Hand-over note after visiting a regional hospital group's purchasing office.

They run a loan pool for patients recovering from ankle surgery, stroke or long bed rest, and will tender for 3,000 units a year. They want a portable continuous passive motion trainer for the ankle: a powered machine that holds the lower leg and rocks the strapped foot up and down. It must suit either leg, with the patient in a chair or flat in bed. Nurses change between the two without tools.

What they ask for:
- Travel from 45° toes down to 50° toes up. The therapist sets narrower limits that the patient can't override.
- 33 N m at the neutral position for stiff ankles, but never more than 40 N m anywhere.
- A top speed of at least 3°/s throughout the travel, in half-hour sessions without a pause.
- If power fails, the foot stays where it is. The patient can free the leg by hand.
- Feet up to 95 mm wide and calves up to 105 mm wide. A resting leg puts 150 N on the foot support and may press back with 100 N just above the heel.
- A hand control without a lead: start and stop, plus three settings stepped up and down.

One nurse carries it, so 6 kg at most without the adapter. It must stay within 550 × 250 × 450 mm (length, width, height) at every setting, because bedside space is tight. They already stock 12 V, 60 W adapters with a 5.5 × 2.5 mm barrel plug, and we have to use those. It is for dry indoor rooms, IP20, and is wiped down between patients. The tender calls for IEC 60601-1.

Price carries most of the score. To win we need a works cost near €160 without the adapter. How it is made, and by whom, is open.

**Design reasoning**

**How hard to push, and from where**

The torque settles the drive, so I start there. A geared motor on the ankle axis would have to give 33 N m directly, hold when the power fails, and drive the foot support from one side, which twists it. I know of no stock unit that does this within €160 for the whole machine. A stock 12 V linear actuator does it with a lever, and its screw holds the load without power.

Pushing under the forefoot, 130 mm ahead of the ankle, would take 2 × 130 × sin 47.5° = 192 mm of stroke. Pushing the heel down takes far less. I put the lower pin 65.8 mm behind and 36.1 mm below the ankle, and the upper pin 73 mm behind and 246 mm above it. Over the travel the pins are then 225 to 325 mm apart, which is a stock 100 mm stroke that closes to 225 mm. With the lower pin at a plain 66 and 36 mm, that stroke would end 0.2° short of 45° down.

The lever is 66.7 mm at neutral, so 33 N m needs 33 / 0.0667 = 495 N. The actuator is rated 1,500 N, which at its longest lever of 75 mm would be 113 N m, enough to injure. The motor bridge therefore limits its own current, whatever the controller does: 460 N at toe-down, 500 N at neutral, rising to 750 N at full toe-up. At these nominal limits the ankle gets no more than about 35 N m. At 50° up the lever has shrunk to 28 mm and only 21 N m is left. A longer lever would help, but a pin radius of 100 mm instead of 75 needs 129 mm of stroke and moves the actuator further behind the patient.

At 5 mm/s the slowest point is 5 / 75.1 rad/s, or 3.8°/s.

**Two hinges on one line**

Chair and bed need different leg angles. I nest three folded channels on one transverse axis: a stand outside, a calf shell inside it, and a foot tray inside that. A separate tilt axis would add a second pair of pivots and more height. Here one stainless sleeve per side carries both movements. An M6 screw clamps it to the stand's cheek, and two flats stop it turning. Shell and tray run on it in plastic flanged bushes. At 750 N each shell bush sees 375 / (12 × 4) = 8 MPa, which is modest at this speed.

Two ring-pull plungers lock the shell at 38° back for a chair and 95° for a bed. Below about 34°, full toe-down would strike the stand's bumpers; at 38° the tray clears them by 13 mm. If the tray jams against something, 35 N m on the pins' 24 mm radius is 1,460 N, or 730 N per pin: 26 MPa in shear on 6 mm.

The actuator and hood hang far behind the axis, so weight has to sit low and forward. The stand's floor and cheeks also run back as two feet, whose pads end 180 mm behind the axis, past the cradle's middle at 165 mm. If the pads ended at 70 mm, I estimate that about 27 N on the empty cradle would tip the unit back; the feet cost 0.26 kg. They stop at 182 mm, because the hood comes down 186 mm behind the axis for a bed. Stand and tray are 3 mm mild steel. The calf shell is 3 mm 6061-T6 aluminium, because steel would weigh 2.9 times as much in the worst place. T6 cracks in tight bends, so the hood's corners have a 32 mm inside radius, over ten thicknesses.

The thrust enters the hood's rear wall through a folded steel clevis. Its pin stands 27 mm off the wall, so 750 N pulls on a screw with at most 750 × 27 / 32 = 630 N, which an M6 in a clinch nut takes. The hood's 3 mm wall takes the same 750 × 0.027 = 20 N m in bending; its stress and fatigue have yet to be worked out. Below, a folded lug is welded to a 5 mm heel wall. At full toe-up the thrust bends that wall at the tray's floor with 37 N m, or 82 MPa averaged over the 108 mm weld. The tray's 3 mm floor would see about 225 MPa, almost at yield, if it took this alone, so the wall is welded to both sides as well.

At 3,000 a year I laser-cut the sheet parts and fold most of them. A moulded shell would need a large tool: at my guess of €40,000, that is €13 on each unit of the first year, and it would still need metal behind the actuator. Bush seats and lock holes are finished after folding and welding, so that both sides line up. The hand control is small and has visible curves, so its case is moulded in ABS.

**Holding the leg, and keeping it off the rod**

The tray is 106 mm wide between its side liners and 102 mm between the ankle pads. The lined calf cradle is 117 mm wide. Tray, cradle and liners are symmetrical, so either leg fits. Four 40 mm hook-and-loop straps hold it. When the tray pulls the toes down, the leg pushes forward on the calf strap, 240 mm up, with 35 / 0.24 = 146 N. A neoprene pad of 121 × 80 mm brings that to about 15 kPa.

A soft neoprene sling hangs behind the heel cord, on four rivets that share the 100 N. A plate there would leave the heel cord no give. Unloaded, the sling clears the actuator by only about 1 mm at full toe-up. Below it the rod is open, and its face comes forward from 57 mm behind the axis at neutral to 18 mm at 50° up.

The heel stop is 30 mm behind the axis. Most adults' ankles will lie ahead of the axis, and the leg slides in its straps over a long stroke. Moving the stop back would push lug, actuator and hood back too, and the unit already leans that way. This stays open: if the sliding chafes in trials on legs, the stop and all behind it must move back all the same.

**Power, limits and wires**

The adapter feeds a barrel socket, a 2 A fuse and a rocker switch that cuts the motor's supply directly. A potentiometer in the actuator gives the ankle's angle without homing. Two trimmers on the control board, reached with a screwdriver from under the hood, block movement beyond the therapist's angles; they leave the works at 20° up and 30° down. This is done by comparators, so neither the hand control nor a controller fault can pass them.

The board hangs from the top cover, on the side away from the motor. The actuator's lead is tied to a tongue of that cover and loops slackly to the gearbox, all inside the hood. No cable crosses the ankle. The hand control talks by 433 MHz radio; the aerial ends in the hood's open mouth, since aluminium closes the other sides. It has four keys over seven contacts: one for start and stop, and two for each setting.

**Putting it together**

The calf unit is built first: actuator, switch and socket, cover with its board, cradle, sling. The tray slides between the shell's ears, the sleeves go in from inside, and the rod is pinned to the heel lug. Drawn back flush, the sleeves let the stand pass over; then they are pushed into its holes and screwed tight. Plungers, the tray's liners and the straps follow. For service, four M4 screws free the cover and board; to take them away, unplug the wires and cut the lead's tie.

**Against the note**

- Travel: 45.0° down to 50.2° up at nominal stroke. With a patient, the last part of toe-up is missed, as the rod's face comes to 18 mm behind the axis and the heel stop is at 30 mm. Both pins must move: the lower one level with the ankle and 67 mm behind it, the upper one to 272 mm above; 45° down to 50° up then takes 226 to 325 mm.
- Therapist's limits: set by the trimmers; the circuit is to be tested.
- 33 N m at neutral and the ceiling of 40 N m: 33.4 and about 35 at the nominal current limit; to be tested, since the force per ampere varies between actuators. The works sets each unit's current limit on a torque gauge.
- Speed: met, 3.8°/s at the slowest point. At constant rod speed it rises to 10°/s at full toe-up, so the controller slows the rod to 2 mm/s there, which leaves 4°/s.
- Half-hour sessions: to be tested. A unit sold for 10% duty at 3 A heats as 3 × √0.1 = 0.95 A does without a break. I expect ordinary treatment just below that; a very stiff ankle draws more. I therefore order the actuator for (1.77 / 3)² = 35% duty, which may cost more and may bring a larger motor than the 38 mm one drawn.
- Power failure: met, the screw holds 1,500 N, twice the 750 N that the motor's limit allows. Release by hand: the straps open without tools; for a patient lying flat it is missed, as a hand then reaches only the thigh. The straps need a pull cord that peels them open. Its path from the four tails to the thigh, clear of the ankle and the rod, and the pull that it takes have to be worked out and tried.
- Limb widths: met, about 99 and 114 mm where the straps run inside the liners. The sole support is 254 mm long, so longer feet overhang.
- 150 N on the tray: the actuator holds it, the welded heel corner is to be tested. At the ball of the foot it asks 19.5 / 0.028 = 700 N of a 1,500 N actuator at the worst angle. 100 N on the sling: to be tested; near full toe-up it presses the sling onto the actuator. Moving the pins as above widens that gap to about 11 mm, and the loaded sling must sag less than this.
- Chair and bed, without tools: the change is met by the plungers; how firmly the unit stands with a leg in it at the chair setting is to be tested once it has the longer feet named below.
- Mass: met, 5.2 kg.
- Size: met, about 500 × 205 × 395 mm at the extremes.
- Adapter: met; the motor's limit of 1.77 A is 21 W of the 60.
- Hand control: it has keys for every function; circuit and radio range are to be tested.
- IP20: missed, as a 12.5 mm ball passes through the hood's open mouth to the control board. A plastic plate has to close it round the actuator, with small holes for the trimmers' screwdriver.
- Wiping down the cloth straps and pads, and IEC 60601-1: to be tested.
- Cost: not costed; parts and labour have to be priced against the €160 before release. The stock actuator and the folded sheet without press tools serve it.

Two weak spots remain. In the chair position the stand's feet carry a load that presses straight down on the cradle's middle; a calf leaning square on the cradle pushes 224 mm above their ends, against 51 N of weight 157 mm ahead of them, and still tips the unit at 51 × 157 / 224 = 36 N. The instructions therefore have the foot go in first. That doesn't remove the hazard: for the chair the stand needs feet that draw out farther behind, with their length worked out from the calf's load and the whole kept within 550 mm. And the toe-up trimmer may be opened beyond 20° only as far as the patient's heel cord stays clear of the rod. With the pins moved, the rod's face stays 67 × cos 50° − 10 = 33 mm behind the axis, and the heel stop is at 30 mm; a sliding leg can use up those 3 mm, so the trimmer's bound stays until this is tried on legs. Current limit, heel weld and hood have to be worked out anew, and so has the 95° lock: there the hood's rear screws clear the bed by about 1 mm, and 26 mm farther up the calf they would sit 26 × sin 5° = 2.3 mm lower.

This move of the pins, the pull cord, the longer feet and the hood's plate are not in the model that follows. I hold its release for all four, and until an actuator of 35% duty is found that fits the hood.

design.py (build123d, millimetres) builds the pieces and their assembly, and ends with product, the parts list, where each made piece names the folder of its shop programs. Its other words: bodies: what moves as one, the first standing still; joins: how the copies of a body hold; joints: a tree, each at 0 in the pose drawn; flexible: thin and springy; loops: pins that close a linkage; cables: drawn only; order: each copy with the way it comes from, and how far; show: about six seconds of the product at work; set: formed after fitting; along: threaded on before the wire is fixed; beside: lies by the product; bends: pressed aside as the other moves; in_place: wound, tied or threaded where it sits; carries: the load of its use; yearly: how many are made in a year; spec: the ratings, loads, sizes and flows of such a product; drives: what moves each axis; tools: tool points with their payload. Part 1 of 2:

FILE: design.py
"""Portable ankle CPM trainer: stand, calf shell and foot tray on one axis, rocked by a linear actuator, with its remote."""
import math

from build123d import *


# ---------------------------------------------------------------- pose and axes
TILT = 38  # calf, back from upright
ANKLE = -7  # tray against the calf, toes up positive
TOES_UP, TOES_DOWN = 50, 45
TILT_STOPS = (38, 95)  # index holes: seated, with the whole stroke clear of the bumpers, and lying, with the hood on the bed
TILT_ENDS = (-3.5, 95.2)  # unlocked: from the tray on its bumpers to the hood on the floor
AXIS_Z = 128  # ankle axis above the stand's underside
T = 3  # sheet of the three channels
BEND_R = 3
EAR_R = 32

# ---------------------------------------------------------------- stand: x forward from the axis, z up from its underside
STAND_Y = 71  # half width
STAND_REAR, STAND_FRONT = -182, 205  # the rear feet end just ahead of the hood when it is down
SIGHT_EAR_R = 23  # the right ear is cut down to clear the sight slot
LOUVRE_X, LOUVRE_Z, LOUVRE_PITCH, LOUVRE_ANGLE, LOUVRE_W = 79, 15, 28, 59, 5
LOUVRE_LENGTHS = (31, 20, 11)
FLOOR_WINDOW = (8, 115)
FLOOR_NOTCHES = (-44, 164)
FLOOR_CUT_Y, FLOOR_CUT_R = 37, 15
FLOOR_HOLES, FLOOR_HOLE_Y = (-75, 195), 48
HANG_HOLE = (32, 46)
BUMPER_AT, BUMPER_H, BUMPER_SEAT = (177, 53), 10, 2.8
PAD_L, PAD_W, PAD_T = 52, 22, 2
SIDE_PADS, SIDE_PAD_Y, CROSS_PADS = (-154, 144), 51, (-18, 140)
INDEX_R, INDEX_ANGLE, INDEX_HOLE = 24, 5, 6.5  # plunger: from the axis, forward of plumb
PLUNGER_THREAD, PLUNGER_L, PLUNGER_PIN, PLUNGER_TRAVEL = 10, 22, 6, 6
PLUNGER_BOSS = 17

# ---------------------------------------------------------------- pivots
BUSH_ID, BUSH_OD, BUSH_FLANGE, BUSH_FLANGE_T = 12, 14, 20, 1
CALF_BUSH_L, TRAY_BUSH_L = 4, 7  # the tray's bush stands out and carries the spacer
SLEEVE_D, SLEEVE_HEAD_D, SLEEVE_HEAD_T = 11.94, 20, 1.2
SLEEVE_KEY, SLEEVE_KEY_L, SLEEVE_PILOT, SLEEVE_PILOT_L = 6.1, 4, 6.2, 5  # hexagon socket, by which it is held and turned into its double-D hole
SPIGOT_D, SPIGOT_FLATS, SPIGOT_L, SPIGOT_LEAD = 10, 8.5, 2.7, 0.8
SPACER_D, SPACER_T, SPACER_LEAD = 28, 3.2, 1
WASHER_T = 1.5

# ---------------------------------------------------------------- calf shell: x forward, z up the calf from the axis
CALF_Y = 66.5
CALF_TOP, CALF_FRONT = 293, 50
HOOD_REAR, HOOD_LOW, HOOD_TOP, HOOD_R = -103, 196, 276, 32
CALF_WINDOW = (57, 160, 16.5)  # tip, top, half width at the top
SIGHT_SLOT = (27, 10, 5)  # middle, length, width
CRADLE_RIVETS = ((31, 205), (31, 271))
SLING_RIVETS = ((-8, 50), (-14, 96))
RIVET_D, RIVET_HOLE, RIVET_TAIL = 3.2, 3.3, 5.2  # the tail is flared flush into the cradle, or rolled over a washer on the sling
COVER_SCREW_Z, COVER_SIDE_X, COVER_REAR_Y = 268, -32, 23
CLEVIS_SCREWS = (230, 262)
ROCKER_AT, SOCKET_AT = (-45, 244), (-45, 217)
ROCKER_HOLE, SOCKET_HOLE, SOCKET_FLATS = 20, 12.2, 11.2
ROCKER_SEAT, ROCKER_PANEL = 24, 2.3  # spot-faced, as the rocker's wings grip 2.5 at most
CRADLE_T, CRADLE_REAR, CRADLE_R, CRADLE_LOW, CRADLE_TOP = 2, -33, 25, 176, 289
COVER_T, COVER_GAP, LABEL_T = 1.5, 0.3, 0.5
WING_Y, WING_FRONT, WING_LOW, WING_TOP = -32, -51, 202, 266  # carries the control board
ANCHOR_X, ANCHOR_LEAN, ANCHOR_L, ANCHOR_W = -60.5, 10, 26, 10  # a tongue folded out of the wing, which holds the actuator's lead
ANCHOR_NECK, TIE_AT, TIE_W, TIE_T = 6, 20, 3.6, 1.1  # the cable tie lies in the anchor's neck
LINER_T, LINER_LOW = 3, 36
SLING_T, SLING_AT, SLING_LEAN, SLING_W, SLING_LEG, SLING_R = 3, (-18.5, 38), 10, 74, 22, 4  # its lower rear edge; unloaded, it clears the actuator at full toe-up
SLING_WASHER, SLING_SQUEEZE = (9, 0.8), 1.4  # the washers sink into the neoprene, so that the rivets end flush with it
CALF_IN = CALF_Y - T
HOOD_IN = HOOD_REAR + T

# ---------------------------------------------------------------- foot tray: x forward, z up from the axis
TRAY_Y = 60
SOLE_Z, HEEL_X, TOE_X, HEEL_TOP = -79, -38, 224, -53
HEEL_T = 5
SIDE_LINER_T, ANKLE_PAD_T = 4, 2
SLIP_D, SLIP_T = 21, 0.5  # covers the ankle pad's adhesive, 1.2 off the pivot sleeve's head
HEEL_PIN, HOOD_PIN = (-65.8, -36.1), (-73, 246)  # the actuator's pins in the tray and, in the calf shell
LUG_Y, CLEVIS_Y, FORK_R = 10.5, 12, 8  # inner half widths and ear radius of the two forks
CLEVIS_OVER, CLEVIS_RIB = 9, 8  # beyond each screw; the flanges' height beside the gearbox
PIN_D, PIN_HOLE, CLINCH_HOLE = 6, 6.2, 8.7
TRAY_IN = TRAY_Y - T

# ---------------------------------------------------------------- straps
STRAP_W, STRAP_T, STRAP_GAP, TAIL_GAP = 40, 1.5, 0.15, 0.5
SLOT_L, SLOT_W = 42, 4
SLOT_TURN, SLOT_SAG = 3.25, 0.9  # the webbing's middle round the bar beside a slot: radius, and depth behind the slot's middle
RING_WIRE, RING_SPAN, SEWN_L = 3, 17, 17
STRAP_PAD_T, STRAP_PAD_END, STRAP_PAD_R = 5, 18, 17
BINDING_T, BINDING_LEG = 0.6, 4
KEEPER_T, KEEPER_L = 1, 44
# slot: its middle, and the way in which the strap leaves it; pad: half its wrap, its shift along the limb and its width; the rest in the strap's own plane: wall and inside as y, edge and arch as (height over the slot, radius), ring as an angle from the arch's top, tail as (y, height over the slot)
STRAPS = {
    "calf": dict(slot=(42, 240), way=0, wall=CALF_Y, inside=58.5, edge=(9, 8), arch=(45, 70), ring=-24, tail=(-102, -52), pad=(38, -10, 80)),
    "shin": dict(slot=(27.5, 97), way=-7.5, wall=CALF_Y, inside=60.5, edge=(9, 6), arch=(32, 88), ring=-2, tail=(-106, -54), pad=(23, 0, 70)),
    "instep": dict(slot=(16, -40), way=48, wall=TRAY_Y, inside=TRAY_IN - SIDE_LINER_T - ANKLE_PAD_T, edge=(47, 14), arch=(80, 62), ring=0, tail=(-83, 28)),
    "forefoot": dict(slot=(107, -50), way=80, wall=TRAY_Y, inside=TRAY_IN - SIDE_LINER_T, edge=(15, 8), arch=(46, 60), ring=-2, tail=(-86, -38), pad=(35, -10, 80)),
}

# ---------------------------------------------------------------- actuator, bought whole: z from the upper pin along the rod, x rearward
RETRACTED, STROKE, OVERRUN = 225, 100, 1  # pin to pin; its end switches bound the stroke, and its hard stops lie just beyond
EYE_D, EYE_W, EYE_HOLE = 20, 23, 6.4  # for 6 mm pins
MOTOR_Y, MOTOR_D, MOTOR_L, MOTOR_CAP, SEAL_T = 35, 38, 78, 4, 0.8
COVER_Z, SPLIT_Z, CASE_END, GASKET_T = 18, 27, 48, 0.5
CASE_X, CASE_BACK, CASE_CORNER, CASE_MOTOR_D = 16.5, -25, 6, 41
CASE_SCREWS = [(side * x, y) for x, y in ((10.5, -19), (14, MOTOR_Y)) for side in (-1, 1)]
GROMMET_AT, GROMMET_D, GROMMET_H, CABLE_D = (0, MOTOR_Y + 12), 10, 3, 4.5
ROD_D, ROD_OVER, ROD_PLAY = 20, 8, 0.2
COLLAR_D, COLLAR_Z, COLLAR_L = 23, 60, 10
TUBE_X, TUBE_BACK, TUBE_END = 15, -24, 203
TUBE_SEAT, TUBE_SEAT_Y = 52, 5  # the gear case's boss under the tube
TUBE_SCREW_Z, CAP_SCREW_Z, TUBE_SCREW_D, TUBE_SCREW_L = 58, 197, 3, 3
CAP_L, WIPER_D, WIPER_L = 10, 25, 3

# ---------------------------------------------------------------- control board
BOARD = (42, 64, 1.6)
BOARD_AT, BOARD_HOLES, STANDOFF_L = (-73, 234), (17, 27), 8
HEADERS = {5: (0, 19), 6: (17, 10)}  # poles: place; supply with switch on the front, actuator on the back
HEADER_PITCH, PIN_DRILL = 2.5, 0.95
AERIAL_AT, AERIAL_WIRE, AERIAL_D, AERIAL_L = (9, -24.5), 0.7, 6, 18  # it ends in the hood's mouth
LEAD_Z, LEAD_R = BOARD_AT[1] + HEADERS[6][1], 17  # height of the actuator's plug in the hood, and the bends of its lead

# ---------------------------------------------------------------- remote: x from its black end, z from its back
REMOTE_L, REMOTE_W, REMOTE_H = 152, 40, 14
REMOTE_NOSE, REMOTE_NOSE_R, REMOTE_TAIL_R = 38, 6, 14
BAND_LOW, BAND_TOP, BAND_STEP, REMOTE_WALL, REMOTE_EDGE_R = 5.5, 9, 0.3, 1.5, 3.5
KEY_X, KEY_PITCH, KEY_L, KEY_W, KEY_GAP = 48, 13, 30, 9, 0.2
KEYS = [KEY_X + k * KEY_PITCH for k in range(4)]
CONTACTS = [(KEYS[0], 0)] + [(x, y) for x in KEYS[1:] for y in (-9, 9)]
NOSE_SCREW, FACE_SCREWS, TAIL_SCREW = (8, 0), ((41, -13), (41, 13), (97, -13), (97, 13)), (145, 0)
REMOTE_BOARD, REMOTE_BOARD_X, REMOTE_BOARD_Z = (122, 33, 1), 74, 7.2
CELL_X, DOOR_SCREWS, DOOR_L, DOOR_W = 119, (102, 136), 42, 28
MAT_Z, MAT_T, CONTACT_H = 11.5, 1, 1.6
REMOTE_AT = (30, -175)

SIDES = (-1, 1)  # right, left
UP = (Align.CENTER, Align.CENTER, Align.MIN)
DOWN = (Align.CENTER, Align.CENTER, Align.MAX)


def polar(radius, angle, centre=(0, 0)):
    return centre[0] + radius * math.cos(math.radians(angle)), centre[1] + radius * math.sin(math.radians(angle))


def turned(point, angle):
    return polar(math.hypot(*point), math.degrees(math.atan2(point[1], point[0])) + angle)


def point(place, *at):
    return list((place * Pos(*at)).position)


def pin_distance(ankle):
    return math.dist(turned(HEEL_PIN, ankle), HOOD_PIN)


def swing(ankle):
    x, z = turned(HEEL_PIN, ankle)
    return math.degrees(math.atan2(x - HOOD_PIN[0], HOOD_PIN[1] - z))


PLUNGER_AT = polar(INDEX_R, INDEX_ANGLE - 90, (0, AXIS_Z))
EXTENSION = pin_distance(ANKLE) - RETRACTED


def bearing_of(a, b):
    return math.degrees(math.atan2(b[1] - a[1], b[0] - a[0]))


# ================================================================ sketches
def round_off(sketch, corners):
    """Fillets the vertex nearest to each (x, y, radius)."""
    for x, y, radius in corners:
        sketch = sketch.faces()[0].fillet_2d(radius, [sketch.vertices().sort_by_distance((x, y, 0))[0]])
    return sketch


def outline(*corners):
    """A polygon of (x, y) or (x, y, corner radius)."""
    points = [c[:2] for c in corners]
    if sum(a[0] * b[1] - a[1] * b[0] for a, b in zip(points, points[1:] + points[:1])) < 0:
        points.reverse()
    return round_off(Face(Wire.make_polygon(points)), [c for c in corners if len(c) > 2])


def band(thickness, *rolls):
    """A strip whose middle runs from the first point round each (x, y, radius) to the last; a positive radius turns left."""
    rolls = [(*r, 0)[:3] for r in rolls]
    headings = [bearing_of(a, b) - math.degrees(math.asin((b[2] - a[2]) / math.dist(a[:2], b[:2]))) for a, b in zip(rolls, rolls[1:])]
    edges, ends = [], []
    for side in (-thickness / 2, thickness / 2):
        for k, heading in enumerate(headings):
            a, b = rolls[k], rolls[k + 1]
            edges.append(Edge.make_line(polar(a[2] + side, heading - 90, a), polar(b[2] + side, heading - 90, b)))
            if k + 1 < len(headings):
                wrap = (headings[k + 1] - heading) % math.copysign(360, b[2])
                edges.append(Edge.make_three_point_arc(*[polar(b[2] + side, heading - 90 + wrap * f, b) for f in (0, 0.5, 1)]))
        ends.append((polar(side, headings[0] - 90, rolls[0]), polar(side, headings[-1] - 90, rolls[-1])))
    face = Face(Wire.combine(edges + [Edge.make_line(a, b) for a, b in zip(*ends)])[0])
    return face if face.normal_at().Z > 0 else -face


def channel(half, floor, top, thickness, radius):
    """A U about x = 0: outer half width, outer face of its floor, end of its legs, inside radius."""
    middle, x, y = radius + thickness / 2, half - thickness - radius, floor + thickness + radius
    return band(thickness, (-x - middle, top), (-x, y, middle), (x, y, middle), (x + middle, top))


def strap_slots(*names):
    with BuildSketch() as slots:
        for name in names:
            with Locations(STRAPS[name]["slot"]):
                SlotOverall(SLOT_L, SLOT_W, rotation=STRAPS[name]["way"] + 90)
    return slots.sketch


ALONG_CALF = Plane((0, 0, 0), x_dir=(0, -1, 0), z_dir=(0, 0, 1))  # a U drawn here opens forward


def cheek_outline(side):
    rear_foot, step, neck, toe = (-46, 49), (-29.5, 124), (21, 137), (194, 36)
    with BuildSketch() as cheek:
        with BuildLine():
            Polyline(toe, (STAND_FRONT, 14), (STAND_FRONT, -1), (STAND_REAR, -1), (STAND_REAR, 14), rear_foot)
            RadiusArc(rear_foot, step, -190)
            Polyline(step, (0, AXIS_Z + 4), neck)
            RadiusArc(neck, toe, -198)
        make_face()
        with Locations((0, AXIS_Z)):
            Circle(EAR_R if side > 0 else SIGHT_EAR_R)
    blends = [(-31, 118, 20), (31, 122, 20)] if side > 0 else [(*step, 3), (-23, 126, 2)]
    return round_off(cheek.sketch, [(*toe, 16), (STAND_FRONT, 14, 12), (STAND_REAR, 14, 7), (*rear_foot, 10), *blends])


def cheek_openings():
    with BuildSketch() as window:
        with BuildLine():
            Line((-19.5, 47), (-6, 25))
            RadiusArc((-6, 25), (51, 21), 160)
            Line((51, 21), (66, 48))
            RadiusArc((66, 48), (14, 97), 215)
            Line((14, 97), (-3, 93))
            RadiusArc((-3, 93), (-19.5, 47), -300)
        make_face()
        fillet(window.vertices(), 1.5)
    with BuildSketch() as openings:
        add(window.sketch)
        add(outline((-50, 13, 3), (-22, 13, 3), (-32, 34, 5), (-52, 27, 3)))
        add(outline((160, 13, 2), (186, 13, 2), (186, 20.5, 2), (165, 23.5, 3)))
        for k, length in enumerate(LOUVRE_LENGTHS):
            with Locations(polar(length / 2, LOUVRE_ANGLE, (LOUVRE_X + k * LOUVRE_PITCH, LOUVRE_Z))):
                SlotCenterToCenter(length, LOUVRE_W, rotation=LOUVRE_ANGLE)
    return openings.sketch


def calf_outline():
    with BuildSketch() as side:
        add(outline((-23, 0), (23, 0), (CALF_FRONT, 205, 100), (CALF_FRONT, CALF_TOP, 30), (-14, CALF_TOP, 10), (-37, HOOD_TOP, 8),
                    (HOOD_REAR - 1, HOOD_TOP), (HOOD_REAR - 1, HOOD_LOW), (-51, HOOD_LOW, 36)))
        Circle(EAR_R)
    return round_off(side.sketch, [(-26, 19, 3), (26, 19, 3)])


def calf_window():
    tip, top, half = CALF_WINDOW
    with BuildSketch() as window:
        add(outline((-5, tip, 4.4), (5, tip, 4.4), (half + 0.5, top, 4), (-half - 0.5, top, 4)))
    return window.sketch


def tray_outline():
    with BuildSketch() as side:
        add(outline((HEEL_X, SOLE_Z - 1), (TOE_X, SOLE_Z - 1), (TOE_X, -61, 10), (38, -29.5, 16), (26, -5), (-20, -15), (HEEL_X, HEEL_TOP, 8)))
        Circle(EAR_R)
    return round_off(side.sketch, [(30, -12, 6), (-23, -22, 10)])


# ================================================================ folded frame
def make_stand():
    with BuildPart() as stand:
        with BuildSketch(Plane.YZ.offset(STAND_REAR)):
            add(channel(STAND_Y, 0, AXIS_Z + 2 * EAR_R, T, BEND_R))
        extrude(amount=STAND_FRONT - STAND_REAR)
        for side in (-1, 1):
            with BuildSketch(Plane.XZ):
                Rectangle(600, 600)
                add(cheek_outline(side), mode=Mode.SUBTRACT)
            extrude(amount=-side * 2 * STAND_Y, mode=Mode.SUBTRACT)
        with BuildSketch(Plane.XZ):
            add(cheek_openings())
            with Locations(PLUNGER_AT):
                Circle(PLUNGER_THREAD / 2)  # tapped M10 x 1
        extrude(amount=STAND_Y, both=True, mode=Mode.SUBTRACT)
        with BuildSketch(Plane.XZ):  # double-D holes key the pivot sleeves
            with Locations((0, AXIS_Z)):
                Circle(SPIGOT_D / 2 + 0.15)
                Rectangle(2 * SPIGOT_D, SPIGOT_FLATS + 0.3, mode=Mode.INTERSECT)
        extrude(amount=STAND_Y, both=True, mode=Mode.SUBTRACT)
        with BuildSketch():
            with Locations((sum(FLOOR_WINDOW) / 2, 0)):
                RectangleRounded(FLOOR_WINDOW[1] - FLOOR_WINDOW[0], 2 * FLOOR_CUT_Y, FLOOR_CUT_R)
            for root, end, way in zip(FLOOR_NOTCHES, (STAND_REAR, STAND_FRONT), (-1, 1)):
                y, mouth = FLOOR_CUT_Y, FLOOR_CUT_Y + 15
                add(outline((root, -y, FLOOR_CUT_R), (end, -y, 12), (end, -mouth), (end + way, -mouth), (end + way, mouth), (end, mouth), (end, y, 12), (root, y, FLOOR_CUT_R)))
            for side in (-1, 1):
                with Locations(*[(x, side * FLOOR_HOLE_Y) for x in FLOOR_HOLES]):
                    Circle(2.5)
                with Locations((HANG_HOLE[0], side * HANG_HOLE[1]), (BUMPER_AT[0], side * BUMPER_AT[1])):
                    Circle(1.5)  # the bumpers' holes are tapped M3
        extrude(amount=T, mode=Mode.SUBTRACT)
    return stand.part


def make_plunger_boss():
    """Welded to the cheek, and tapped M10 x 1 with it."""
    return ring(PLUNGER_BOSS, PLUNGER_THREAD, T)


def index_holes():
    return [polar(INDEX_R, INDEX_ANGLE - 90 - tilt) for tilt in TILT_STOPS]


def make_calf_shell(spot_faced=True):
    with BuildPart() as shell:
        with BuildSketch(ALONG_CALF.offset(-2 * EAR_R)):
            add(channel(CALF_Y, HOOD_REAR, CALF_FRONT + 5, T, HOOD_R))
        extrude(amount=CALF_TOP + 3 * EAR_R)
        with BuildSketch(Plane.XZ):
            add(calf_outline())
            add(calf_window(), mode=Mode.SUBTRACT)
            add(strap_slots("calf", "shin"), mode=Mode.SUBTRACT)
            Circle(BUSH_OD / 2, mode=Mode.SUBTRACT)
            with Locations(*index_holes()):
                Circle(INDEX_HOLE / 2, mode=Mode.SUBTRACT)
            with Locations(*CRADLE_RIVETS, *SLING_RIVETS):
                Circle(RIVET_HOLE / 2, mode=Mode.SUBTRACT)
            with Locations((COVER_SIDE_X, COVER_SCREW_Z)):
                Circle(2.25, mode=Mode.SUBTRACT)
        extrude(amount=CALF_Y + 1, both=True, mode=Mode.INTERSECT)
        with BuildSketch(Plane.XZ):  # right side only
            with Locations(SOCKET_AT):
                Circle(SOCKET_HOLE / 2)
                Rectangle(SOCKET_FLATS, SOCKET_HOLE, mode=Mode.INTERSECT)
            with Locations(ROCKER_AT):
                Circle(ROCKER_HOLE / 2)
            with Locations((0, SIGHT_SLOT[0])):
                SlotOverall(*SIGHT_SLOT[1:], rotation=90)
        extrude(amount=CALF_Y, mode=Mode.SUBTRACT)
        if spot_faced:
            with BuildSketch(Plane.XZ.offset(CALF_IN + ROCKER_PANEL)):
                with Locations(ROCKER_AT):
                    Circle(ROCKER_SEAT / 2)
            extrude(amount=T, mode=Mode.SUBTRACT)
        with BuildSketch(Plane.YZ.offset(HOOD_REAR)):
            with Locations(*[(0, z) for z in CLEVIS_SCREWS]):
                Circle(3.3)
            with Locations((-COVER_REAR_Y, COVER_SCREW_Z), (COVER_REAR_Y, COVER_SCREW_Z)):
                Circle(2.25)
        extrude(amount=T, mode=Mode.SUBTRACT)
    return shell.part


def cradle_outline():
    return outline((CRADLE_REAR - 1, CRADLE_LOW), (46, CRADLE_LOW, 2), (CALF_FRONT, 205, 100), (CALF_FRONT, CRADLE_TOP, 28), (CRADLE_REAR - 1, CRADLE_TOP))


def make_calf_cradle(countersunk=True):
    with BuildPart() as cradle:
        with BuildSketch(ALONG_CALF.offset(CRADLE_LOW - 1)):
            add(channel(CALF_IN, CRADLE_REAR, CALF_FRONT + 5, CRADLE_T, CRADLE_R - CRADLE_T))
        extrude(amount=CRADLE_TOP - CRADLE_LOW + 2)
        with BuildSketch(Plane.XZ):
            add(cradle_outline())
            add(strap_slots("calf"), mode=Mode.SUBTRACT)
            with Locations(*CRADLE_RIVETS):
                Circle(RIVET_HOLE / 2, mode=Mode.SUBTRACT)
        extrude(amount=CALF_Y, both=True, mode=Mode.INTERSECT)
        if countersunk:
            with Locations(*[outward(side, CALF_IN - CRADLE_T, at) for side in SIDES for at in CRADLE_RIVETS]):
                Cone(RIVET_TAIL / 2, 0, RIVET_TAIL / 2, align=UP, mode=Mode.SUBTRACT)
    return cradle.part


def board_holes():
    return [(x * BOARD_HOLES[0], y * BOARD_HOLES[1]) for x in (-1, 1) for y in (-1, 1)]


ANCHOR_BEND = (ANCHOR_X - 2 * COVER_T, WING_Y + 2 * COVER_T)
ANCHOR = Pos(*polar(2 * COVER_T, -ANCHOR_LEAN, ANCHOR_BEND), LEAD_Z) * Rot(0, 0, -ANCHOR_LEAN)  # on its front face, with y along it


def make_top_cover():
    """Closes the hood between cradle and shell. Its four tabs."""
    t, under, fold = COVER_T, HOOD_TOP - COVER_T, 2 * COVER_T
    half, rear, front = CALF_IN - COVER_GAP, HOOD_IN + COVER_GAP, CRADLE_REAR - COVER_GAP
    tab_half, tab_low, horn = 7, COVER_SCREW_Z - 8, COVER_SIDE_X + 7
    wing_root = WING_Y + fold
    with BuildPart() as cover:
        with BuildSketch(Plane.XY.offset(under)):
            add(outline((rear, -half, HOOD_R), (horn, -half), (horn, half), (rear, half, HOOD_R)))
            with Locations((front + 50, 0)):
                RectangleRounded(100, 2 * (CALF_IN + COVER_GAP), CRADLE_R + COVER_GAP, mode=Mode.SUBTRACT)
            for side in (-1, 1):  # room for the bends, with their reliefs
                with Locations((COVER_SIDE_X, side * CALF_IN)):
                    Rectangle(2 * tab_half + 2 * t, 2 * fold, mode=Mode.SUBTRACT)
                with Locations((HOOD_IN, side * COVER_REAR_Y)):
                    Rectangle(2 * fold, 2 * (-wing_root - COVER_REAR_Y + t), mode=Mode.SUBTRACT)
        extrude(amount=t)
        for side in (-1, 1):
            with BuildSketch(Plane.YZ.offset(COVER_SIDE_X)):
                add(band(t, (side * (CALF_IN - fold - 1), HOOD_TOP - t / 2), (side * (CALF_IN - fold), HOOD_TOP - fold, -side * 1.5 * t), (side * (CALF_IN - t / 2), tab_low)))
            extrude(amount=tab_half, both=True)
            with BuildSketch(Plane.XZ.offset(-side * COVER_REAR_Y)):
                add(band(t, (HOOD_IN + fold + 1, HOOD_TOP - t / 2), (HOOD_IN + fold, HOOD_TOP - fold, 1.5 * t), (HOOD_IN + t / 2, tab_low if side > 0 else WING_LOW)))
            extrude(amount=-wing_root - COVER_REAR_Y, both=True)
        with BuildSketch(Plane.XY.offset(WING_LOW)):
            add(band(t, (HOOD_IN + t / 2, wing_root + 1), (HOOD_IN + fold, wing_root, 1.5 * t), (WING_FRONT, WING_Y + t / 2)))
        extrude(amount=WING_TOP - WING_LOW)
        with BuildSketch(Plane.XZ.offset(-WING_Y)):  # lets the actuator's plug through, and frees the anchor
            with Locations((WING_FRONT, LEAD_Z)):
                Rectangle(2 * (WING_FRONT - ANCHOR_BEND[0] + t), 2 * ANCHOR_W)
        extrude(amount=-t, mode=Mode.SUBTRACT)
        with BuildSketch(Plane.XY.offset(LEAD_Z)):
            add(band(t, (ANCHOR_BEND[0] - 2 * t, WING_Y + t / 2), (*ANCHOR_BEND, 1.5 * t), point(ANCHOR, -t / 2, ANCHOR_L, 0)[:2]))
        extrude(amount=ANCHOR_W / 2, both=True)
        with BuildSketch(Plane(ANCHOR * Plane.YZ.location)):
            with Locations((TIE_AT, -ANCHOR_W / 2), (TIE_AT, ANCHOR_W / 2)):
                RectangleRounded(TIE_W + 2, ANCHOR_W - ANCHOR_NECK, 0.8)
        extrude(amount=-t, mode=Mode.SUBTRACT)
        with BuildSketch(Plane.XZ.offset(-WING_Y)):
            with Locations(*[(BOARD_AT[0] + x, BOARD_AT[1] + z) for x, z in board_holes()]):
                Circle(2.1)
        extrude(amount=-t, mode=Mode.SUBTRACT)
        with BuildSketch(Plane.XZ):
            with Locations((COVER_SIDE_X, COVER_SCREW_Z)):
                Circle(2.7)
        extrude(amount=CALF_IN, both=True, mode=Mode.SUBTRACT)
        with BuildSketch(Plane.YZ.offset(HOOD_IN)):
            with Locations((-COVER_REAR_Y, COVER_SCREW_Z), (COVER_REAR_Y, COVER_SCREW_Z)):
                Circle(2.7)
        extrude(amount=t, mode=Mode.SUBTRACT)
    return cover.part


def make_rating_label():
    with BuildPart() as label:
        with BuildSketch():
            add(outline((HOOD_IN + 1, -61, HOOD_R - 1), (CRADLE_REAR - 4, -61, 4), (CRADLE_REAR - 4, 61, 4), (HOOD_IN + 1, 61, HOOD_R - 1)))
        extrude(amount=LABEL_T)
    return label.part


def eye_ear(pin, *corners):
    """A fork's ear: straight edges through the corners, closed by a round end about the pin."""
    def touch(point, way):
        return polar(FORK_R, bearing_of(pin, point) + way * math.degrees(math.acos(FORK_R / math.dist(pin, point[:2]))), pin)

    with BuildSketch() as ear:
        add(outline(touch(corners[0], -1), *corners, touch(corners[-1], 1)))
        with Locations(pin):
            Circle(FORK_R)
            Circle(PIN_HOLE / 2, mode=Mode.SUBTRACT)
    return ear.sketch


def make_clevis():
    """The actuator's upper fork, on the two large rear screws; its flanges run on past both."""
    low, top, rib = CLEVIS_SCREWS[0] - CLEVIS_OVER, CLEVIS_SCREWS[1] + CLEVIS_OVER, HOOD_IN + CLEVIS_RIB
    with BuildPart() as clevis:
        with BuildSketch(ALONG_CALF.offset(low - 1)):
            add(channel(CLEVIS_Y + T, HOOD_IN, HOOD_PIN[0] + 2 * FORK_R, T, BEND_R))
        extrude(amount=top - low + 2)
        with BuildSketch(Plane.XZ):
            add(eye_ear(HOOD_PIN, (rib + CLEVIS_OVER, top, 6), (HOOD_IN - 1, top), (HOOD_IN - 1, low), (rib, low, 2), (rib, CLEVIS_SCREWS[0], 5)))
        extrude(amount=2 * CLEVIS_Y, both=True, mode=Mode.INTERSECT)
        with BuildSketch(Plane.YZ.offset(HOOD_IN)):
            with Locations(*[(0, z) for z in CLEVIS_SCREWS]):
                Circle(CLINCH_HOLE / 2)
        extrude(amount=T, mode=Mode.SUBTRACT)
    return clevis.part


def make_foot_tray():
    with BuildPart() as tray:
        with BuildSketch(Plane.YZ.offset(HEEL_X)):
            add(channel(TRAY_Y, SOLE_Z, 2 * EAR_R, T, BEND_R))
        extrude(amount=TOE_X - HEEL_X)
        with BuildSketch(Plane.XZ):
            add(tray_outline())
            add(strap_slots("instep", "forefoot"), mode=Mode.SUBTRACT)
            Circle(BUSH_OD / 2, mode=Mode.SUBTRACT)
        extrude(amount=TRAY_Y + 1, both=True, mode=Mode.INTERSECT)
    return tray.part


def make_heel_wall():
    """Welded into the tray's rear end, along its floor and both sides."""
    floor, crown = SOLE_Z + T, HEEL_TOP + 2
    return flat(outline((-TRAY_IN, floor, BEND_R), (TRAY_IN, floor, BEND_R), (TRAY_IN, HEEL_TOP - 2), (35, crown, 60), (-35, crown, 60), (-TRAY_IN, HEEL_TOP - 2)), HEEL_T)


def make_heel_lug():
    low, top, bend = SOLE_Z + T, HEEL_TOP, HEEL_X - T - BEND_R
    with BuildPart() as lug:
        with BuildSketch(ALONG_CALF.rotated((0, 0, 180)).offset(low - 1)):
            add(channel(LUG_Y + T, -HEEL_X, -HEEL_PIN[0] + 2 * FORK_R, T, BEND_R))
        extrude(amount=-low)
        with BuildSketch(Plane.XZ):
            add(eye_ear(HEEL_PIN, (-57, low, 2), (HEEL_X + 1, low), (HEEL_X + 1, top), (bend - 2, top)))
        extrude(amount=2 * LUG_Y, both=True, mode=Mode.INTERSECT)
    return lug.part


# ================================================================ pivots
SLEEVE_SEAT = TRAY_IN - BUSH_FLANGE_T - 0.1  # y of the underside of the sleeve's head
SLEEVE_L = STAND_Y - T - SLEEVE_SEAT


def make_pivot_sleeve():
    with BuildPart() as sleeve:
        Cylinder(SLEEVE_HEAD_D / 2, SLEEVE_HEAD_T, align=DOWN)
        Cylinder(SLEEVE_D / 2, SLEEVE_L, align=UP)
        chamfer(sleeve.edges().group_by(Axis.Z)[-1], 0.3)
        with BuildSketch(Plane.XY.offset(SLEEVE_L)):
            Circle(SPIGOT_D / 2)
        extrude(amount=SPIGOT_L)
        chamfer(sleeve.edges().group_by(Axis.Z)[-1], SPIGOT_LEAD)
        with Locations(*[(0, side * (SPIGOT_FLATS / 2 + 2), SLEEVE_L) for side in (-1, 1)]):
            Box(SLEEVE_D, 4, SPIGOT_L, align=UP, mode=Mode.SUBTRACT)
        Cylinder(3, 3 * SLEEVE_L, mode=Mode.SUBTRACT)  # tapped M6
        with BuildSketch(Plane.XY.offset(-SLEEVE_HEAD_T)):
            RegularPolygon(SLEEVE_KEY / 2, 6, major_radius=False)
        extrude(amount=SLEEVE_KEY_L, mode=Mode.SUBTRACT)
        with Locations((0, 0, -SLEEVE_HEAD_T)):
            Cylinder(SLEEVE_PILOT / 2, SLEEVE_PILOT_L, align=UP, mode=Mode.SUBTRACT)
    return sleeve.part


def ring(outer, inner, height):
    with BuildPart() as part:
        with BuildSketch():
            Circle(outer / 2)
            Circle(inner / 2, mode=Mode.SUBTRACT)
        extrude(amount=height)
    return part.part


def make_pivot_spacer():
    """Pressed on the tray's bush; its chamfered rim leads the tray in between the calf shell's ears."""
    with BuildPart() as spacer:
        Cylinder(SPACER_D / 2, SPACER_T, align=UP)
        chamfer(spacer.edges().group_by(Axis.Z)[-1], SPACER_LEAD)
        Cylinder(BUSH_OD / 2, SPACER_T, align=UP, mode=Mode.SUBTRACT)
    return spacer.part


def flanged_bush(length):
    with BuildPart() as bush:
        Cylinder(BUSH_FLANGE / 2, BUSH_FLANGE_T, align=UP)
        Cylinder(BUSH_OD / 2 + 0.03, length - BUSH_FLANGE_T, align=DOWN)
        chamfer(bush.edges().group_by(Axis.Z)[0], 0.3)
        Cylinder(BUSH_ID / 2, 2 * length, mode=Mode.SUBTRACT)
    return bush.part


# ================================================================ liners and pads
def flat(sketch, thickness):
    with BuildPart() as part:
        with BuildSketch():
            add(sketch)
        extrude(amount=thickness)
    return part.part


def make_cradle_liner():
    with BuildPart() as liner:
        with BuildSketch(ALONG_CALF.offset(CRADLE_LOW - 1)):
            add(channel(CALF_IN - CRADLE_T, CRADLE_REAR + CRADLE_T, CALF_FRONT + 5, LINER_T, CRADLE_R - CRADLE_T - LINER_T))
        extrude(amount=CRADLE_TOP - CRADLE_LOW + 2)
        with BuildSketch(Plane.XZ):
            add(cradle_outline())
            add(strap_slots("calf"), mode=Mode.SUBTRACT)
        extrude(amount=CALF_Y, both=True, mode=Mode.INTERSECT)
    return liner.part


def make_shin_liner():
    with BuildSketch() as liner:
        add(calf_outline())
        with Locations((0, (LINER_LOW + CRADLE_LOW - 2) / 2)):
            Rectangle(2 * 47, CRADLE_LOW - 2 - LINER_LOW, mode=Mode.INTERSECT)
        add(calf_window(), mode=Mode.SUBTRACT)
        add(strap_slots("shin"), mode=Mode.SUBTRACT)
        with Locations(Location(SLING_AT, SLING_LEAN)):  # leaves the shell bare for the sling's end
            with Locations((SLING_LEG + 0.5, SLING_W + 1)):
                Rectangle(2 * SLING_LEG, 2 * SLING_W, align=Align.MAX, mode=Mode.SUBTRACT)
    return flat(liner.sketch, LINER_T)


def make_tray_side_liner():
    with BuildSketch() as liner:
        add(tray_outline())
        with Locations((0, SOLE_Z + T + LINER_T)):
            Rectangle(600, 100, align=(Align.CENTER, Align.MAX), mode=Mode.SUBTRACT)
        add(strap_slots("instep", "forefoot"), mode=Mode.SUBTRACT)
        with Locations((HEEL_X + HEEL_T, 0)):
            Rectangle(2 * HEEL_T, 300, align=(Align.MAX, Align.CENTER), mode=Mode.SUBTRACT)
        Circle(BUSH_FLANGE / 2 + 1, mode=Mode.SUBTRACT)
    return flat(liner.sketch, SIDE_LINER_T)


def make_ankle_pad():
    with BuildSketch() as pad:
        Circle(EAR_R - 1)
        with Locations(polar(-10, STRAPS["instep"]["way"], STRAPS["instep"]["slot"])):
            RectangleRounded(24, SLOT_L, SLOT_W / 2, rotation=STRAPS["instep"]["way"], mode=Mode.SUBTRACT)
    return flat(pad.sketch, ANKLE_PAD_T)


def make_slip_disc():
    with BuildPart() as disc:
        Cylinder(SLIP_D / 2, SLIP_T, align=UP)
    return disc.part


def make_sole_liner():
    rear, half = HEEL_X + HEEL_T, TRAY_IN - BEND_R
    return flat(outline((rear, -half, 1), (TOE_X, -half, 1), (TOE_X, half, 1), (rear, half, 1)), LINER_T)


def make_heel_liner():
    low, half = SOLE_Z + T + LINER_T, TRAY_IN - SIDE_LINER_T
    return flat(outline((-half, low, 1), (half, low, 1), (half, HEEL_TOP, 2), (35, HEEL_TOP + 3, 60), (-35, HEEL_TOP + 3, 60), (-half, HEEL_TOP, 2)), LINER_T)


def make_floor_pad():
    with BuildSketch() as pad:
        SlotOverall(PAD_L, PAD_W)
    return flat(pad.sketch, PAD_T)


SLING = Pos(SLING_AT[0], 0, SLING_AT[1]) * Rot(0, -SLING_LEAN, 0) * ALONG_CALF.location


def make_calf_sling():
    """Soft all over: it hangs between the shell's sides, and takes the shape of the heel cord."""
    with BuildPart() as sling:
        with BuildSketch():
            add(channel(CALF_IN, 0, SLING_LEG, SLING_T, SLING_R))
        extrude(amount=SLING_W)
        fillet(sling.edges().filter_by(Axis.X).group_by(Axis.Y)[-1], 4)
        with Locations(*[SLING.inverse() * outward(1, 0, at) for at in SLING_RIVETS]):
            Cylinder(RIVET_HOLE / 2, 2 * CALF_Y, mode=Mode.SUBTRACT)
    return sling.part


def make_sling_binding():
    """Folded over the sling's upper edge, between its bends."""
    with BuildPart() as binding:
        with BuildSketch(Plane.YZ):
            add(outline((-BINDING_T, -BINDING_LEG), (SLING_T + BINDING_T, -BINDING_LEG), (SLING_T + BINDING_T, BINDING_T, 1.5 * BINDING_T), (-BINDING_T, BINDING_T, 1.5 * BINDING_T)))
            Rectangle(SLING_T, BINDING_LEG, align=(Align.MIN, Align.MAX), mode=Mode.SUBTRACT)
        extrude(amount=CALF_IN - SLING_T - SLING_R, both=True)
    return binding.part


# ================================================================ straps
WRAP_R = (RING_WIRE + STRAP_T) / 2 + 0.05  # the webbing's middle round a ring's bar


def arch_of(name):
    apex, radius = STRAPS[name]["arch"]
    return (0, apex - radius), radius


def inner_arch(name):
    """Radius of the strap's inner run, which leaves room for the pad's keeper under the outer one."""
    return arch_of(name)[1] - STRAP_T - KEEPER_T - 2 * STRAP_GAP


def ring_bars(name):
    """Middles of the ring's left and right bar."""
    centre, radius = arch_of(name)
    reach = radius + WRAP_R + 0.15
    half = math.degrees(math.asin(RING_SPAN / 2 / reach))
    return [polar(reach, 90 - STRAPS[name]["ring"] + way * half, centre) for way in (-1, 1)]


def strap(name):
    """One length of webbing: sewn round the ring, in at one slot, over the limb, out at the other, through the ring, and back on its own hook and loop. Both runs draw the limb down."""
    s = STRAPS[name]
    centre, radius = arch_of(name)
    left_bar, right_bar = ring_bars(name)
    layer, bend = STRAP_T + STRAP_GAP, SLOT_TURN
    out, (edge_h, edge_r) = s["wall"] + STRAP_T / 2 + STRAP_GAP, s["edge"]
    inner, edge, turn = s["inside"] - STRAP_T / 2 - STRAP_GAP, (out - edge_r, edge_h), edge_r / 2
    rise = math.radians(bearing_of(centre, edge)) + math.acos((radius - edge_r) / math.dist(centre, edge))  # where both runs leave their arches
    inner_h = centre[1] + (inner_arch(name) - turn - (inner - turn) * math.cos(rise)) / math.sin(rise)
    half = [(*edge, -edge_r), (out - bend, bend - SLOT_SAG, -bend), (inner + bend, bend - SLOT_SAG, -bend), (inner - turn, inner_h, turn)]
    mirrored = [(-y, h, r) for y, h, r in reversed(half)]
    sewn = polar(radius + layer + 0.9, bearing_of(centre, left_bar) - math.degrees(SEWN_L / radius), centre)
    lap = [(*centre, radius + layer)] if name == "instep" else []
    over = (-out + edge_r, edge_h, edge_r + (layer if lap else STRAP_T + TAIL_GAP)) if name != "forefoot" else (-out - 2, edge_h - 6, 14)  # the forefoot's tail swings outside the stand
    rolls = [sewn, (*left_bar, WRAP_R), (*centre, -radius), *half, (*centre, inner_arch(name)), *mirrored, (*centre, -radius), (*right_bar, WRAP_R), *lap, over, s["tail"]]
    with BuildPart() as part:
        with BuildSketch():
            add(band(STRAP_T, *rolls))
        extrude(amount=STRAP_W / 2, both=True)
    return part.part


def make_calf_strap():
    return strap("calf")


def make_shin_strap():
    return strap("shin")


def make_instep_strap():
    return strap("instep")


def make_forefoot_strap():
    return strap("forefoot")


def strap_pad(name, wider=0, thicker=0):
    centre, (spread, _, width) = arch_of(name)[0], STRAPS[name]["pad"]
    middle, thickness = inner_arch(name) - (STRAP_T + STRAP_PAD_T) / 2, STRAP_PAD_T + 2 * thicker
    y, h = polar(STRAP_PAD_END + wider, -spread, polar(middle, 90 - spread, centre))
    with BuildPart() as pad:
        with BuildSketch():
            add(band(thickness, (-y, h), (*centre, -middle), (y, h)))
        extrude(amount=width / 2 + wider, both=True)
        fillet([e for e in pad.edges().filter_by(GeomType.LINE) if abs(e.length - thickness) < 0.01], STRAP_PAD_R + wider)
    return pad.part


def pad_binding(name):
    """Tape, folded round the pad's edge and sewn through it."""
    with BuildPart() as binding:
        add(strap_pad(name, BINDING_T, BINDING_T))
        fillet([e for e in binding.edges() if on_rim(binding.part, e)], 1.5 * BINDING_T)
        add(strap_pad(name), mode=Mode.SUBTRACT)
        add(strap_pad(name, -BINDING_LEG, 2 * BINDING_T), mode=Mode.SUBTRACT)
    return binding.part


def on_rim(part, edge):
    """Whether the two faces at an edge meet square."""
    a, b = [face.normal_at(edge @ 0.5) for face in part.faces() if edge in face.edges()]
    return abs(a.dot(b)) < 0.1


def make_calf_pad():
    return strap_pad("calf")


def make_shin_pad():
    return strap_pad("shin")


def make_forefoot_pad():
    return strap_pad("forefoot")


def keeper_section(name, over=0):
    """Along the limb, and out from the arch's centre: on the pad at both ends, up to its binding, and over the strap between."""
    (_, shift, width), half, r = STRAPS[name]["pad"], STRAP_W / 2 + STRAP_GAP, 1.5 * KEEPER_T
    low = inner_arch(name) + (KEEPER_T - STRAP_T) / 2
    high, end = low + STRAP_T, width / 2 - BINDING_LEG + over
    return band(KEEPER_T, (-shift - end, low), (-half - 2 * r, low + r, r), (-half, high - r, -r), (half, high - r, -r), (half + 2 * r, low + r, r), (end - shift, low))


def arched(name, section, length):
    """A section swept round the strap's arch, and cut to a length across the limb."""
    centre, radius = arch_of(name)
    with BuildPart() as part:
        with BuildSketch(Plane(centre, x_dir=(0, 0, 1), z_dir=(-1, 0, 0))):
            add(section)
        revolve(axis=Axis(centre, (0, 0, 1)))
        with Locations((0, centre[1] + radius)):
            Box(length, radius, 8 * STRAP_W, mode=Mode.INTERSECT)
    return part.part


def keeper(name):
    """A band of loop cloth, sewn across the pad; the pad slides along the strap on it."""
    return arched(name, keeper_section(name), KEEPER_L)


def make_calf_keeper():
    return keeper("calf")


def make_shin_keeper():
    return keeper("shin")


def make_forefoot_keeper():
    return keeper("forefoot")


RING_L, RING_R = STRAP_W + RING_WIRE + 2, 3.5


def make_strap_ring():
    with BuildPart() as part:
        with BuildSketch(mode=Mode.PRIVATE) as middle:
            RectangleRounded(RING_SPAN, RING_L, RING_R)
        with BuildSketch(Plane((RING_SPAN / 2, 0, 0), z_dir=(0, 1, 0))):
            Circle(RING_WIRE / 2)
        sweep(path=middle.sketch.wire())
    return part.part


# ================================================================ actuator: its outside
def turned_piece(*profile):
    """A solid of revolution through (radius, z)."""
    with BuildPart() as part:
        with BuildSketch(Plane.XZ):
            add(outline(*profile))
        revolve(axis=Axis.Z)
    return part.part


def case_outline():
    with BuildSketch() as case:
        add(outline((-CASE_X, CASE_BACK, CASE_CORNER), (CASE_X, CASE_BACK, CASE_CORNER), (CASE_X, MOTOR_Y), (-CASE_X, MOTOR_Y)))
        with Locations((0, MOTOR_Y)):
            Circle(CASE_MOTOR_D / 2)
    return case.sketch


def make_gear_case():
    with BuildPart() as case:
        with BuildSketch(Plane.XY.offset(SPLIT_Z + GASKET_T)):
            add(case_outline())
        extrude(amount=CASE_END - SPLIT_Z - GASKET_T)
        fillet(case.edges().group_by(Axis.Z)[-1], 0.8)
        with BuildSketch(Plane.XY.offset(CASE_END - 1)):
            add(outline((-CASE_X, CASE_BACK, CASE_CORNER), (CASE_X, CASE_BACK, CASE_CORNER), (CASE_X, TUBE_SEAT_Y, 1), (-CASE_X, TUBE_SEAT_Y, 1)))
            Circle(TUBE_X)
        extrude(amount=TUBE_SEAT - CASE_END + 1)
    return case.part

def make_gear_cover():
    """With the rear eye and the heads of its four screws."""
    with BuildPart() as cover:
        with BuildSketch(Plane.XY.offset(SPLIT_Z)):
            add(case_outline())
        extrude(amount=COVER_Z - SPLIT_Z, taper=2)
        fillet(cover.edges().group_by(Axis.Z)[0], 1.5)
        with BuildSketch(Plane.XZ):
            Circle(EYE_D / 2)
            Rectangle(EYE_D, COVER_Z, align=(Align.CENTER, Align.MIN))
            Circle(EYE_HOLE / 2, mode=Mode.SUBTRACT)
        extrude(amount=EYE_W / 2, both=True)
        with Locations(*[(x, y, COVER_Z) for x, y in CASE_SCREWS]):
            Cylinder(2.8, 1.2, align=DOWN)
        with Locations((*GROMMET_AT, COVER_Z)):
            Cylinder(CABLE_D / 2, GROMMET_H, align=UP, mode=Mode.SUBTRACT)
    return cover.part


def make_grommet():
    return turned_piece((CABLE_D / 2, 0), (GROMMET_D / 2, 0), (GROMMET_D / 2 - 1, GROMMET_H, 0.8), (CABLE_D / 2, GROMMET_H))


MOTOR_SEAMS = (MOTOR_CAP - SEAL_T, MOTOR_L - MOTOR_CAP)  # a red seal lies under each end cap


def make_motor_stator():
    r = MOTOR_D / 2
    with BuildPart() as can:
        add(turned_piece((0, 0), (r, 0), (r, MOTOR_L, 1), (6, MOTOR_L), (6, MOTOR_L + 3, 1), (0, MOTOR_L + 3)))
        with Locations(*[(0, 0, z) for z in MOTOR_SEAMS]):
            add(make_motor_seal(), mode=Mode.SUBTRACT)
        with Locations((0, -14, MOTOR_L), (0, 14, MOTOR_L)):  # heads of its tie bolts
            Cylinder(2.5, 1.8, align=UP)
    return can.part


def make_motor_seal():
    return ring(MOTOR_D, MOTOR_D - 2, SEAL_T)


def make_push_rod():
    end, r, collar_end = RETRACTED + ROD_OVER, ROD_D / 2, COLLAR_Z + COLLAR_L
    with BuildPart() as rod:
        add(turned_piece((0, COLLAR_Z), (COLLAR_D / 2, COLLAR_Z), (COLLAR_D / 2, collar_end), (r, collar_end), (r, end - 0.6), (r - 0.6, end), (0, end)))
        with Locations((0, 0, RETRACTED)):
            Cylinder(EYE_HOLE / 2, 2 * ROD_D, rotation=(90, 0, 0), mode=Mode.SUBTRACT)
    return rod.part


def tube_outline(grow=0):
    x, back = TUBE_X + grow, TUBE_BACK - grow
    with BuildSketch() as section:
        Circle(x)
        add(outline((-x, 0), (-x, back, 4 + grow), (x, back, 4 + grow), (x, 0)))
    return section.sketch


TUBE_SCREWS = [Pos(TUBE_X, 0, TUBE_SCREW_Z) * Rot(0, 90, 0), *[Pos(0, TUBE_BACK, z) * Rot(90, 0, 0) for z in (TUBE_SCREW_Z, CAP_SCREW_Z)]]


def make_outer_tube():
    with BuildPart() as tube:
        with BuildSketch(Plane.XY.offset(TUBE_END)):
            add(tube_outline())
        extrude(amount=TUBE_SEAT + SEAL_T - TUBE_END)
        with Locations((0, 0, COLLAR_Z - OVERRUN)):
            Cylinder((COLLAR_D + ROD_PLAY) / 2, COLLAR_L + STROKE + 2 * OVERRUN, align=UP, mode=Mode.SUBTRACT)
            Cylinder((ROD_D + ROD_PLAY) / 2, TUBE_END, align=UP, mode=Mode.SUBTRACT)
        with Locations(*TUBE_SCREWS):
            Cylinder(TUBE_SCREW_D / 2, TUBE_SCREW_L, align=DOWN, mode=Mode.SUBTRACT)
    return tube.part


def make_end_cap():
    with BuildPart() as cap:
        with BuildSketch(Plane.XY.offset(TUBE_END)):
            add(tube_outline(0.3))
        extrude(amount=CAP_L, taper=1)
        fillet(cap.edges().group_by(Axis.Z)[-1], 1.5)
        with Locations((0, 0, TUBE_END + CAP_L)):
            Cylinder((ROD_D + ROD_PLAY) / 2, CAP_L, align=DOWN, mode=Mode.SUBTRACT)
            Cylinder(WIPER_D / 2, WIPER_L, align=DOWN, mode=Mode.SUBTRACT)
    return cap.part


def make_wiper():
    lip, r = (ROD_D + ROD_PLAY) / 2, WIPER_D / 2
    return turned_piece((lip, 0), (r, 0), (r, WIPER_L), (lip + 0.4, WIPER_L + 1), (lip, WIPER_L + 1))


# ================================================================ boards
def header_pins(poles):
    return [((k - (poles - 1) / 2) * HEADER_PITCH, 0) for k in range(poles)]


HEADER_SEATS = {5: Pos(*HEADERS[5], BOARD[2]), 6: Pos(*HEADERS[6], 0) * Rot(180, 0, 0) * Rot(0, 0, -90)}


def make_control_board():
    with BuildPart() as board:
        with BuildSketch():
            RectangleRounded(*BOARD[:2], 2)
            with Locations(*board_holes()):
                Circle(1.6, mode=Mode.SUBTRACT)
            with Locations(AERIAL_AT, *[tuple(point(seat, *pin, 0)[:2]) for poles, seat in HEADER_SEATS.items() for pin in header_pins(poles)]):
                Circle(PIN_DRILL / 2, mode=Mode.SUBTRACT)
        extrude(amount=BOARD[2])
    return board.part


def make_remote_board():
    with BuildPart() as board:
        with BuildSketch():
            with Locations((REMOTE_BOARD_X, 0)):
                RectangleRounded(*REMOTE_BOARD[:2], 3)
            with Locations(*FACE_SCREWS):
                Circle(1.2, mode=Mode.SUBTRACT)
        extrude(amount=REMOTE_BOARD[2])
    return board.part


# ================================================================ remote
REMOTE_DRAFT, LIP_T, LIP_H, BOSS_D, PILOT_D, WELL_FLOOR = 1.5, 1, 1, 4.4, 1.6, 1


def remote_outline(inset=0):
    half, nose, tail = REMOTE_W / 2 - inset, REMOTE_NOSE_R - inset, REMOTE_TAIL_R - inset
    return outline((inset, -half, nose), (REMOTE_L - inset, -half, tail), (REMOTE_L - inset, half, tail), (inset, half, nose))


def remote_shell(rim, crown, wall=0):
    """The case from a rim to its back or face; with wall, the room inside."""
    way = math.copysign(1, crown - rim)
    with BuildPart() as body:
        with BuildSketch(Plane.XY.offset(rim)):
            add(remote_outline(wall))
        extrude(amount=crown - rim - way * min(wall, REMOTE_WALL), taper=REMOTE_DRAFT)
        fillet(body.edges().group_by(Axis.Z)[-1 if way > 0 else 0], max(REMOTE_EDGE_R - wall, 1.5))
    return body.part


def screw_boss(at, low):
    """A boss that hangs from the face's wall, and its pilot for a thread-forming screw."""
    top = REMOTE_H - REMOTE_WALL + 0.3
    with BuildPart() as boss:
        with BuildSketch(Plane.XY.offset(low)):
            with Locations(at):
                Circle(BOSS_D / 2)
        extrude(amount=top - low, taper=-1)
    with BuildPart() as pilot:
        with BuildSketch(Plane.XY.offset(low)):
            with Locations(at):
                Circle(PILOT_D / 2 + 0.03)
        extrude(amount=top - low, taper=0.7)
    return boss.part, pilot.part


BOARD_TOP = REMOTE_BOARD_Z + REMOTE_BOARD[2]


def make_remote_frame():
    """The black band round the remote, and the glossy nose that stands on it with a fine step."""
    seat = REMOTE_WALL + 0.15
    with BuildPart() as frame:
        add(remote_shell(BAND_TOP, REMOTE_H + BAND_STEP, BAND_STEP))
        Box(2 * REMOTE_NOSE, 2 * REMOTE_W, 3 * REMOTE_H, mode=Mode.INTERSECT)
        with BuildSketch(Plane.XY.offset(BAND_LOW)):
            add(remote_outline())
        extrude(amount=BAND_TOP - BAND_LOW, taper=REMOTE_DRAFT)
        with BuildSketch(Plane.XY.offset(BAND_LOW)):  # lips locate the back and the face
            add(remote_outline(seat))
        extrude(amount=-LIP_H)
        with BuildSketch(Plane.XY.offset(BAND_TOP)):
            add(remote_outline(seat))
        extrude(amount=LIP_H)
        add(remote_shell(BAND_LOW - LIP_H, REMOTE_H, seat + LIP_T), mode=Mode.SUBTRACT)
        boss, pilot = screw_boss(NOSE_SCREW, REMOTE_BOARD_Z)
        add(boss)
        add(pilot, mode=Mode.SUBTRACT)
    return frame.part


def key_outlines(grow=0):
    with BuildSketch() as keys:
        with Locations(*[(x, 0) for x in KEYS]):
            SlotOverall(KEY_L + 2 * grow, KEY_W + 2 * grow, rotation=90)
    return keys.sketch


def make_remote_face():
    with BuildPart() as face:
        add(remote_shell(BAND_TOP, REMOTE_H))
        add(remote_shell(BAND_TOP, REMOTE_H, REMOTE_WALL), mode=Mode.SUBTRACT)
        Box(2 * (REMOTE_NOSE + 0.15), 2 * REMOTE_W, 3 * REMOTE_H, mode=Mode.SUBTRACT)
        for boss, pilot in (*[screw_boss(at, BOARD_TOP) for at in FACE_SCREWS], screw_boss(TAIL_SCREW, REMOTE_BOARD_Z)):
            add(boss)
            add(pilot, mode=Mode.SUBTRACT)
        with BuildSketch(Plane.XY.offset(BOARD_TOP)):  # backs the board where the cell is pressed in
            with Locations((CELL_X, 0)):
                SlotOverall(20, 1, rotation=90)
        extrude(amount=REMOTE_H - REMOTE_WALL - BOARD_TOP, taper=-1)
        with BuildSketch(Plane.XY.offset(REMOTE_H)):
            add(key_outlines(KEY_GAP))
        extrude(amount=-REMOTE_WALL, mode=Mode.SUBTRACT)
    return face.part


def door_outline(grow=0):
    with BuildSketch() as door:
        with Locations((CELL_X, 0)):
            RectangleRounded(DOOR_L + 2 * grow, DOOR_W - 8 + 2 * grow, 3 + grow)
            Circle(DOOR_W / 2 + grow)
    return door.sketch


def make_remote_back():
    """Its screw wells."""
    with BuildPart() as back:
        add(remote_shell(BAND_LOW, 0))
        add(remote_shell(BAND_LOW, 0, REMOTE_WALL), mode=Mode.SUBTRACT)
        with BuildSketch(Plane.XY.offset(REMOTE_WALL)):  # ledge for the door
            add(door_outline(1.6))
        extrude(amount=1.2)
        with BuildSketch(Plane.XY.offset(REMOTE_BOARD_Z)):
            with Locations(NOSE_SCREW, TAIL_SCREW, *FACE_SCREWS):
                Circle(3.3)
        extrude(amount=1 - REMOTE_BOARD_Z, taper=-1)
        with BuildSketch(Plane.XY.offset(REMOTE_BOARD_Z)):  # posts under the keys, and bosses for the door's screws
            with Locations(*[(x + KEY_PITCH / 2, 0) for x in KEYS[:3]]):
                Circle(1)
            with Locations(*[(x, 0) for x in DOOR_SCREWS]):
                Circle(BOSS_D / 2)
        extrude(amount=REMOTE_WALL - REMOTE_BOARD_Z, taper=-1)
        with BuildSketch():
            add(door_outline(0.15))
        extrude(amount=REMOTE_WALL, mode=Mode.SUBTRACT)
        with Locations((CELL_X, 0)):
            Cylinder(DOOR_W / 2 - 1.5, 3, align=UP, mode=Mode.SUBTRACT)
        with Locations(*[(x, 0) for x in DOOR_SCREWS]):
            Cylinder(PILOT_D / 2, REMOTE_BOARD_Z, align=UP, mode=Mode.SUBTRACT)
        with BuildSketch():
            with Locations(NOSE_SCREW, TAIL_SCREW, *FACE_SCREWS):
                Circle(2.2)
        extrude(amount=REMOTE_BOARD_Z - WELL_FLOOR, taper=1, mode=Mode.SUBTRACT)
        with Locations(NOSE_SCREW, TAIL_SCREW, *FACE_SCREWS):
            Cylinder(1.15, REMOTE_BOARD_Z, align=UP, mode=Mode.SUBTRACT)
    return back.part


def make_cell_door():
    with BuildPart() as door:
        with BuildSketch():
            add(door_outline())
        extrude(amount=REMOTE_WALL)
        with Locations(*[(x, 0) for x in DOOR_SCREWS]):
            Cone(2, 1.1, 0.9, align=UP, mode=Mode.SUBTRACT)
            Cylinder(1.1, REMOTE_WALL, align=UP, mode=Mode.SUBTRACT)
    return door.part


def make_keypad():
    """Four keys on one mat."""
    with BuildPart() as keypad:
        with BuildSketch(Plane.XY.offset(MAT_Z)):
            with Locations(((KEYS[0] + KEYS[-1]) / 2, 0)):
                RectangleRounded(3 * KEY_PITCH + KEY_W + 4, KEY_L + 3, 3)
            with Locations(*FACE_SCREWS):
                Circle(BOSS_D / 2 + 0.3, mode=Mode.SUBTRACT)
        extrude(amount=MAT_T)
        with BuildSketch(Plane.XY.offset(MAT_Z + MAT_T)):
            add(key_outlines())
        extrude(amount=REMOTE_H + 0.3 - MAT_Z - MAT_T)
        fillet(keypad.edges().group_by(Axis.Z)[-1], 0.4)
        with BuildSketch(Plane.XY.offset(MAT_Z)):
            with Locations(*CONTACTS):
                Circle(1.5)
        extrude(amount=BOARD_TOP + CONTACT_H - MAT_Z)
        with BuildSketch(Plane.XY.offset(MAT_Z)):  # feet carry the mat on the board
            with Locations(*[(x + KEY_PITCH / 2, y) for x in KEYS[:3] for y in (-14, 0, 14)]):
                Circle(1.2)
        extrude(amount=BOARD_TOP - MAT_Z)
    return keypad.part
